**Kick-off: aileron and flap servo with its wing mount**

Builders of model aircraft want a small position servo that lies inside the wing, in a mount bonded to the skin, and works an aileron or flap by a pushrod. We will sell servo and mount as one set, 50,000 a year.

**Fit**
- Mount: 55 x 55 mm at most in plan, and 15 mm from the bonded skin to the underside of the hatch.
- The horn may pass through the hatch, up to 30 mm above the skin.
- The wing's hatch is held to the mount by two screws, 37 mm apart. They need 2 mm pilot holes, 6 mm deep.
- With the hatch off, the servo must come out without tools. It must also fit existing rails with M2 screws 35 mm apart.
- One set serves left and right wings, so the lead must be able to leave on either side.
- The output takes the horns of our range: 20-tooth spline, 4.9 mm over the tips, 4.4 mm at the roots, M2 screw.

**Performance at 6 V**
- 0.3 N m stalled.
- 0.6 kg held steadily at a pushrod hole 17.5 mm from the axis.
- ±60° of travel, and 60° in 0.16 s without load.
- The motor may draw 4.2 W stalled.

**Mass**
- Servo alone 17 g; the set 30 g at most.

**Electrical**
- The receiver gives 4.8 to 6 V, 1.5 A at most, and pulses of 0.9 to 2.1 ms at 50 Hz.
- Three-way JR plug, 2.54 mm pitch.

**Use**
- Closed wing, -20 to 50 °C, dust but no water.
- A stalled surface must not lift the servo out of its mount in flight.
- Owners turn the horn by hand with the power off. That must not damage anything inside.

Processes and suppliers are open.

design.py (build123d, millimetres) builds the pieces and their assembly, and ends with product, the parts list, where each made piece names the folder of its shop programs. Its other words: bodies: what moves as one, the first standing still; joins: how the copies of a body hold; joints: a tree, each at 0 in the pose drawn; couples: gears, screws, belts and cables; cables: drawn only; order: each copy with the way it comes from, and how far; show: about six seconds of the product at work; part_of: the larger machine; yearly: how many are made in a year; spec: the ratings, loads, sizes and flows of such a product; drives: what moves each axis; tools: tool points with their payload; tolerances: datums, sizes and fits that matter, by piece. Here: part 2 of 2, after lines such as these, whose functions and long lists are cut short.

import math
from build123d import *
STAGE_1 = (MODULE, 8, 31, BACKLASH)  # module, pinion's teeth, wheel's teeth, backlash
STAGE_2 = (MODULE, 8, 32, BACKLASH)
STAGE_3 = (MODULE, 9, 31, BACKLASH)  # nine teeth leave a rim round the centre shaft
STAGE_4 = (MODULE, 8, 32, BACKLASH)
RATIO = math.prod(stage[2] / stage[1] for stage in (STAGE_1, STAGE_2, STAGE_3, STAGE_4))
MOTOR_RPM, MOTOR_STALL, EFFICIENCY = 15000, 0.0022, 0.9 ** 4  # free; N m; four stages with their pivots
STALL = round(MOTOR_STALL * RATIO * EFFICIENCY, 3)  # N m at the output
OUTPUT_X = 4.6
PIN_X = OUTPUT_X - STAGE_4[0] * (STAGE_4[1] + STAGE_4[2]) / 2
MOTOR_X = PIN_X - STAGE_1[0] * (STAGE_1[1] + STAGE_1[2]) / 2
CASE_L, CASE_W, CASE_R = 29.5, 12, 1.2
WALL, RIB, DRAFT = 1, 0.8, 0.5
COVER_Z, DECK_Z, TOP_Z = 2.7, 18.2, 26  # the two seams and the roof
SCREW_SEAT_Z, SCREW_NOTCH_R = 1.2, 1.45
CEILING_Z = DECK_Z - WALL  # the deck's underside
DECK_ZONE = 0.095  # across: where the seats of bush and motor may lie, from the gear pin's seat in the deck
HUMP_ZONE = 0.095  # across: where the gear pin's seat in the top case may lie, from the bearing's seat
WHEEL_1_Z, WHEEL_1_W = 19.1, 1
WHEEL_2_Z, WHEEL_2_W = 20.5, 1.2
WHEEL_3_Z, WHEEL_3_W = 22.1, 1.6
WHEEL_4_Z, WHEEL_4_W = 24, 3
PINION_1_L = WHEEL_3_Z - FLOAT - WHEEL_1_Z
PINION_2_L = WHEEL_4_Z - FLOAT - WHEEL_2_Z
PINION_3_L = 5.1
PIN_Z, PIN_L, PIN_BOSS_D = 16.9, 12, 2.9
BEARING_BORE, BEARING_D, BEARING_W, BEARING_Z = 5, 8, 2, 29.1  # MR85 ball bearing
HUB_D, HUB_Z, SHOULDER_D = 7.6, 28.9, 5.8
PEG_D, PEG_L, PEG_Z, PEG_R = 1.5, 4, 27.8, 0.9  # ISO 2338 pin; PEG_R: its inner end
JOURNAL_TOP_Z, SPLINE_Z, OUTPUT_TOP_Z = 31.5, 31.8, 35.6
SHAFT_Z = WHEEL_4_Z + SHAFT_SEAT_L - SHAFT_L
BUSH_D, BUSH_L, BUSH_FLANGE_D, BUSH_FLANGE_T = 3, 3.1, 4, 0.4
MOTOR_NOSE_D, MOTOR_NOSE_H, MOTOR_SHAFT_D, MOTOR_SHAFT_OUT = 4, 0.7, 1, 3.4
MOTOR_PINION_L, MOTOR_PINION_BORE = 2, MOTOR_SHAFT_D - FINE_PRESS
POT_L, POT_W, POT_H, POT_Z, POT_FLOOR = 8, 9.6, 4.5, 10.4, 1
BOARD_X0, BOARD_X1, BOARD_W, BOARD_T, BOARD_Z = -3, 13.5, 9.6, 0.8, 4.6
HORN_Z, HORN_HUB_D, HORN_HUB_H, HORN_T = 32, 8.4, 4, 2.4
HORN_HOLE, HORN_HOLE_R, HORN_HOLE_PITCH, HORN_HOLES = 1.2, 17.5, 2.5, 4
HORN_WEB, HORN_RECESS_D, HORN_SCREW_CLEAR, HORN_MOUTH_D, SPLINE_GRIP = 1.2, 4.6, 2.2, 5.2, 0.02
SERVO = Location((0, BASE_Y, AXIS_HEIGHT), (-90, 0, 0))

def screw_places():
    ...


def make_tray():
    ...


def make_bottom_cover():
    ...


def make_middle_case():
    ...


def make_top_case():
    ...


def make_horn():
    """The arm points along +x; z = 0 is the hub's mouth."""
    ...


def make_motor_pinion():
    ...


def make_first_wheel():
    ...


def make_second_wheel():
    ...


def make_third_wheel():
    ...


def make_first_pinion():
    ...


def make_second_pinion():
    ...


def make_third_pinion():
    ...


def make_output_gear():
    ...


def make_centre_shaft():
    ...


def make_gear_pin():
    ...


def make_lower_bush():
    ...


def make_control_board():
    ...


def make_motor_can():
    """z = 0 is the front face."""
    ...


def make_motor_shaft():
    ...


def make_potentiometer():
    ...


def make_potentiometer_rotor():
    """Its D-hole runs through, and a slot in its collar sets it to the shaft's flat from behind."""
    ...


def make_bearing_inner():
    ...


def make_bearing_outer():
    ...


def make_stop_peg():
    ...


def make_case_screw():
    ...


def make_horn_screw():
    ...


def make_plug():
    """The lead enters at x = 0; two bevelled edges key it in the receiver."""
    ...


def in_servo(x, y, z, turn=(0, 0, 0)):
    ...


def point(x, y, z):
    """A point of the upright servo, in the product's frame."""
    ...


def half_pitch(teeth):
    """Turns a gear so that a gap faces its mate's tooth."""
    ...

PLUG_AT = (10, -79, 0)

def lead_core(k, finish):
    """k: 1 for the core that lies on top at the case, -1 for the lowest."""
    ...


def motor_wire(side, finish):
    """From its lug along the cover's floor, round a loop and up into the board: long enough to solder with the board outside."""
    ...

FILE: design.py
if __name__ == "__main__":
    case_screw = make_case_screw()
    assembly = Compound(children=[
        Location() * make_tray(),  # Tray-1
        SERVO * make_bottom_cover(),  # Bottom cover-1
        SERVO * make_middle_case(),  # Middle case-1
        SERVO * make_top_case(),  # Top case-1
        *[SERVO * place * Location((0, 0, SCREW_SEAT_Z), (180, 0, 0)) * case_screw for place in screw_places().locations],  # Case screw
        in_servo(MOTOR_X, 0, CEILING_Z) * make_motor_can(),  # Motor can-1
        in_servo(MOTOR_X, 0, CEILING_Z) * make_motor_shaft(),  # Motor shaft-1
        in_servo(MOTOR_X, 0, CEILING_Z + MOTOR_SHAFT_OUT - MOTOR_PINION_L) * make_motor_pinion(),  # Motor pinion-1
        in_servo(PIN_X, 0, PIN_Z) * make_gear_pin(),  # Gear pin-1
        in_servo(PIN_X, 0, WHEEL_1_Z) * make_first_wheel(),  # First wheel-1
        in_servo(PIN_X, 0, WHEEL_1_Z) * make_first_pinion(),  # First pinion-1
        in_servo(OUTPUT_X, 0, WHEEL_2_Z, half_pitch(STAGE_2[2])) * make_second_wheel(),  # Second wheel-1
        in_servo(OUTPUT_X, 0, WHEEL_2_Z) * make_second_pinion(),  # Second pinion-1
        in_servo(PIN_X, 0, WHEEL_3_Z) * make_third_wheel(),  # Third wheel-1
        in_servo(PIN_X, 0, WHEEL_3_Z, half_pitch(STAGE_4[1])) * make_third_pinion(),  # Third pinion-1
        in_servo(OUTPUT_X, 0, WHEEL_4_Z) * make_output_gear(),  # Output gear-1
        in_servo(OUTPUT_X + PEG_R, 0, PEG_Z, (0, 90, 0)) * make_stop_peg(),  # Stop peg-1
        in_servo(OUTPUT_X, 0, SHAFT_Z) * make_centre_shaft(),  # Centre shaft-1
        in_servo(OUTPUT_X, 0, DECK_Z - BUSH_L) * make_lower_bush(),  # Lower bush-1
        in_servo(OUTPUT_X, 0, BEARING_Z) * make_bearing_inner(),  # Bearing inner-1
        in_servo(OUTPUT_X, 0, BEARING_Z) * make_bearing_outer(),  # Bearing outer-1
        in_servo(OUTPUT_X, 0, POT_Z) * make_potentiometer(),  # Potentiometer-1
        in_servo(OUTPUT_X, 0, POT_Z) * make_potentiometer_rotor(),  # Potentiometer rotor-1
        in_servo(0, 0, BOARD_Z) * make_control_board(),  # Control board-1
        in_servo(OUTPUT_X, 0, HORN_Z, (0, 0, -90)) * make_horn(),  # Horn-1
        in_servo(OUTPUT_X, 0, OUTPUT_TOP_Z + HORN_WEB) * make_horn_screw(),  # Horn screw-1
        Location(PLUG_AT, 180) * make_plug(),  # Plug-1
    ])

MOTOR = f"brushed DC motor 10 x 8 x 15, shaft 1, 6 V, {MOTOR_RPM} rpm, {1000 * MOTOR_STALL:.1f} mN m and 0.7 A stalled"
POT = "servo potentiometer 9 mm, 5k linear, 210 deg, through rotor for a 1.5 D-shaft, straight board pins"
BEARING = "ball bearing MR85, 5 x 8 x 2"
CASE = {"material": "PA6-GF30", "finish": "black plastic"}
BRASS = {"material": "brass C360", "finish": "brass"}
STEEL = {"material": "alloy steel 42CrMo4", "finish": "steel"}
PIVOT = {"material": "bearing steel 100Cr6", "finish": "steel"}
ALONG, BACK = [0, 1, 0], [0, -1, 0]  # along the output shaft, and against it
HORN_EYE = point(OUTPUT_X, -HORN_HOLE_R, HORN_Z + HORN_HUB_H + HORN_T / 2)


def hinge(name, x, z):
    return {"name": name, "type": "hinge", "on": "frame", "moves": name, "at": point(x, 0, z), "axis": ALONG}


def mesh_of(follows, drive, stage, pinion_copy, wheel_copy):
    return {"follows": follows, "drive": drive, "ratio": -stage[2] / stage[1], "between": [pinion_copy, wheel_copy]}


def put(copies, way, travel):
    return {"put": copies, "from": way, "travel": travel}


def compound_gear(which):
    return {"group": f"{which} gear", "steps": [{"put": [f"{which.title()} pinion-1"]}, put([f"{which.title()} wheel-1"], BACK, 4)]}


product = {
    "name": "17 g metal-gear servo in a wing tray",
    "yearly": 50000,  # a stock hobby servo, sold as a set with its tray
    "pieces": {
        "Tray": {"folder": "tray", "material": "ASA", "finish": "#8d8498 plastic"},
        "Bottom cover": {"folder": "bottom_cover", **CASE},
        "Middle case": {"folder": "middle_case", **CASE},
        "Top case": {"folder": "top_case", **CASE},
        "Horn": {"folder": "horn", "material": "PA6", "finish": "white plastic"},
        "Motor pinion": {"folder": "motor_pinion", **BRASS},
        "First wheel": {"folder": "first_wheel", **BRASS},
        "Second wheel": {"folder": "second_wheel", **BRASS},
        "Third wheel": {"folder": "third_wheel", **STEEL},
        "First pinion": {"folder": "first_pinion", **BRASS},
        "Second pinion": {"folder": "second_pinion", **STEEL},
        "Third pinion": {"folder": "third_pinion", **STEEL},
        "Output gear": {"folder": "output_gear", **STEEL},
        "Centre shaft": {"folder": "centre_shaft", **PIVOT},
        "Gear pin": {"folder": "gear_pin", **PIVOT},
        "Lower bush": {"folder": "lower_bush", "material": "phosphor bronze", "finish": "bronze"},
        "Control board": {"folder": "control_board", "material": "FR4", "finish": "green plastic"},
        "Motor can": {"bought": MOTOR, "material": "steel, nickel plated", "finish": "nickel", "grams": 4.9},
        "Motor shaft": {"bought": MOTOR, "material": "stainless steel", "finish": "steel", "grams": 0.1},
        "Potentiometer": {"bought": POT, "material": "PBT, carbon track", "finish": "dark green plastic", "grams": 0.5},
        "Potentiometer rotor": {"bought": POT, "material": "acetal", "finish": "white plastic", "grams": 0.05},
        "Bearing inner": {"bought": BEARING, "material": "bearing steel", "finish": "steel", "grams": 0.1},
        "Bearing outer": {"bought": BEARING, "material": "bearing steel", "finish": "steel", "grams": 0.2},
        "Stop peg": {"bought": "ISO2338 1.5x4"},
        "Case screw": {"bought": "TAPPING 1.4x22", "finish": "nickel"},
        "Horn screw": {"bought": "ISO7045 M2x5", "finish": "nickel"},  # with a nylon locking patch
        "Plug": {"bought": "JR servo plug, 3 contacts at 2.54, 3 A", "material": "PA66, gilt brass", "finish": "black plastic", "grams": 0.4},
    },
    "bodies": {
        "frame": ["Tray-1"],
        "output": ["Output gear-1", "Stop peg-1", "Centre shaft-1", "Bearing inner-1", "Potentiometer rotor-1", "Horn-1", "Horn screw-1"],
        "third gear": ["Third wheel-1", "Third pinion-1"],
        "second gear": ["Second wheel-1", "Second pinion-1"],
        "first gear": ["First wheel-1", "First pinion-1"],
        "rotor": ["Motor shaft-1", "Motor pinion-1"],
    },
    "joins": [
        # The tabs are pushed home between the slots' crush ribs until both catches drop in. In the wing a hatch,
        # screwed into the blocks' two holes, bears on the servo as well; that hatch is left off
        ["Top case-1", "Tray-1", "snap"],
        ["Motor can-1", "Middle case-1", "glue"],  # a dab that peels, under the deck; the train is turned through before it sets
        ["Centre shaft-1", "Output gear-1", "press"],  # in a fixture that turns its flat to the peg's side
        ["Potentiometer rotor-1", "Centre shaft-1", "press"],
        ["Potentiometer-1", "Control board-1", "solder"],  # three pins, from the open side
        ["Lower bush-1", "Middle case-1", "press"],
        ["Potentiometer-1", "Middle case-1", "snap"],  # and tight between four crush ribs
        ["Bearing outer-1", "Top case-1", "press"],  # on crush ribs
        ["Bearing inner-1", "Output gear-1", "press"],
        ["Stop peg-1", "Output gear-1", "press"],
        ["Motor pinion-1", "Motor shaft-1", "press"],
        ["First wheel-1", "First pinion-1", "press"],  # the pinion's bore is then reamed through again, from its free end
        ["Second wheel-1", "Second pinion-1", "press"],
        ["Third wheel-1", "Third pinion-1", "press"],
    ],
    "joints": [
        # Pulses of 0.9 to 2.1 ms; the controller goes no further on any pulse, which keeps the horn off the tray's wall.
        # The peg's stops, at 90 degrees each way, guard the potentiometer when the horn is turned by hand.
        {**hinge("output", OUTPUT_X, BEARING_Z + BEARING_W / 2), "range": [-60, 60]},
        hinge("third gear", PIN_X, WHEEL_3_Z + PINION_3_L / 2),
        hinge("second gear", OUTPUT_X, WHEEL_2_Z + PINION_2_L / 2),
        hinge("first gear", PIN_X, WHEEL_1_Z + PINION_1_L / 2),
        hinge("rotor", MOTOR_X, CEILING_Z),
    ],
    "couples": [
        mesh_of("third gear", "output", STAGE_4, "Third pinion-1", "Output gear-1"),
        mesh_of("second gear", "third gear", STAGE_3, "Second pinion-1", "Third wheel-1"),
        mesh_of("first gear", "second gear", STAGE_2, "First pinion-1", "Second wheel-1"),
        mesh_of("rotor", "first gear", STAGE_1, "Motor pinion-1", "First wheel-1"),
    ],
    "tolerances": {
        # The moulds are corrected after the first shots, until the gears' centres hold.
        # Every mesh has one gear on the gear pin, so the deck's other seats are placed from the pin's.
        "Middle case": {"datums": [[0, (CASE_W - WALL) / 2, DECK_Z], [PIN_X, 0, DECK_Z - WALL / 4]],
                        "features": [{"at": [x, 0, DECK_Z - WALL / 2], "position": DECK_ZONE} for x in (OUTPUT_X, MOTOR_X)]},
        "Top case": {"datums": [[0, (CASE_W - WALL / 2) / 2, DECK_Z], [OUTPUT_X, 0, BEARING_Z + BEARING_W / 2]],
                     "features": [{"at": [PIN_X, 0, PIN_Z + PIN_L - WALL / 2], "position": HUMP_ZONE}]},
        # The light press fits
        "Third wheel": {"features": [{"at": [0, 0, WHEEL_3_W / 2], "size": "H6"}]},
        "Output gear": {"features": [{"at": [SHOULDER_D / 2, 0, PEG_Z - WHEEL_4_Z], "size": [0, 0.016]}]},
    },
    # The motor bears a third of its stall torque steadily.
    "drives": [{"joint": "output", "by": ["Motor can-1", "Motor shaft-1"], "rated": round(STALL / 3, 3), "peak": STALL,
                "speed": int(MOTOR_RPM * 6 / RATIO), "brake": False}],
    "tools": [{"on": "Horn-1", "at": HORN_EYE, "payload_kg": 0.6}],
    # Rails: VBAT, 4.8 to 6 V and 1.5 A at most, from the receiver by the red and brown cores to J1;
    #        +3V3, 10 mA, from regulator U2, for controller U1, the driver's logic and the potentiometer.
    # Command: the orange core, through R1 to U1, which times it on resonator Y1. Its firmware is left out
    # Neutral and both ends are measured on each servo and stored in U1 through TP1 to TP4, before the cover goes on.
    # Motor: 0.7 A stalled, by two wires on J2 from the 1.8 A bridge driver U3, which drives, brakes or coasts.
    # Potentiometer: its three pins stand in the holes of RV1, its wiper to U1's converter.
    # A servo has no brake, fan or stop button: the receiver's switch cuts VBAT.
    "cables": [
        lead_core(1, "#5a2a22 plastic"), lead_core(0, "#c8201c plastic"), lead_core(-1, "#f08a28 plastic"),
        motor_wire(1, "red plastic"), motor_wire(-1, "black plastic"),
    ],
    "order": [
        {"put": ["Tray-1"]},
        # The servo is built in its upturned top case: all but the horn goes in from one side.
        {"group": "servo", "steps": [
            {"put": ["Top case-1"]},
            put(["Bearing inner-1", "Bearing outer-1"], BACK, 14),  # pushed by its outer ring
            put(["Gear pin-1"], BACK, 14),
            {"group": "output", "steps": [{"put": ["Output gear-1"]}, put(["Centre shaft-1"], BACK, 5), put(["Stop peg-1"], [1, 0, 0], 5)]},
            put(["@output"], BACK, 22),  # a sleeve through the boss's opening backs the inner ring, so the balls carry nothing
            compound_gear("third"), put(["@third gear"], BACK, 18),
            compound_gear("second"), put(["@second gear"], BACK, 14),
            compound_gear("first"), put(["@first gear"], BACK, 12),
            {"group": "deck", "steps": [{"put": ["Middle case-1"]}, put(["Lower bush-1"], ALONG, 6)]},
            put(["@deck"], BACK, 12),
            put(["Potentiometer-1", "Potentiometer rotor-1"], BACK, 16),  # output and rotor both held at mid-travel
            {"group": "motor", "steps": [{"put": ["Motor can-1", "Motor shaft-1"]}, put(["Motor pinion-1"], ALONG, 4)]},
            put(["@motor"], BACK, 22),
            put(["Control board-1"], BACK, 6),  # with the lead and the motor's wires already soldered on
            put(["Bottom cover-1"], BACK, 6),
            put([f"Case screw-{k}" for k in range(1, 5)], BACK, 26),
            put(["Horn-1"], ALONG, 6),
            put(["Horn screw-1"], ALONG, 9),
        ]},
        put(["@servo"], [0, 0, 1], 16),
        put(["Plug-1"], [0, 0, 1], 5),  # it comes crimped on the lead, which is soldered on before the board goes in
    ],
    "show": [
        {"move": {"output": 60}, "seconds": 1.2},
        {"move": {"output": -60}, "seconds": 1.8},
        {"move": {"output": 25}, "seconds": 1.2},
        {"move": {"output": -25}, "seconds": 0.9},
        {"move": {"output": 0}, "seconds": 0.9},
    ],
    "spec": {"grams": 27, "volts": 6, "watts": 4.2,
             "loads": [{"joint": "output", "newton_metres": STALL},
                       {"on": "Horn-1", "newtons": round(1000 * STALL / HORN_HOLE_R), "way": [1, 0, 0], "at": HORN_EYE}]},
    "part_of": "model aircraft wing",
}
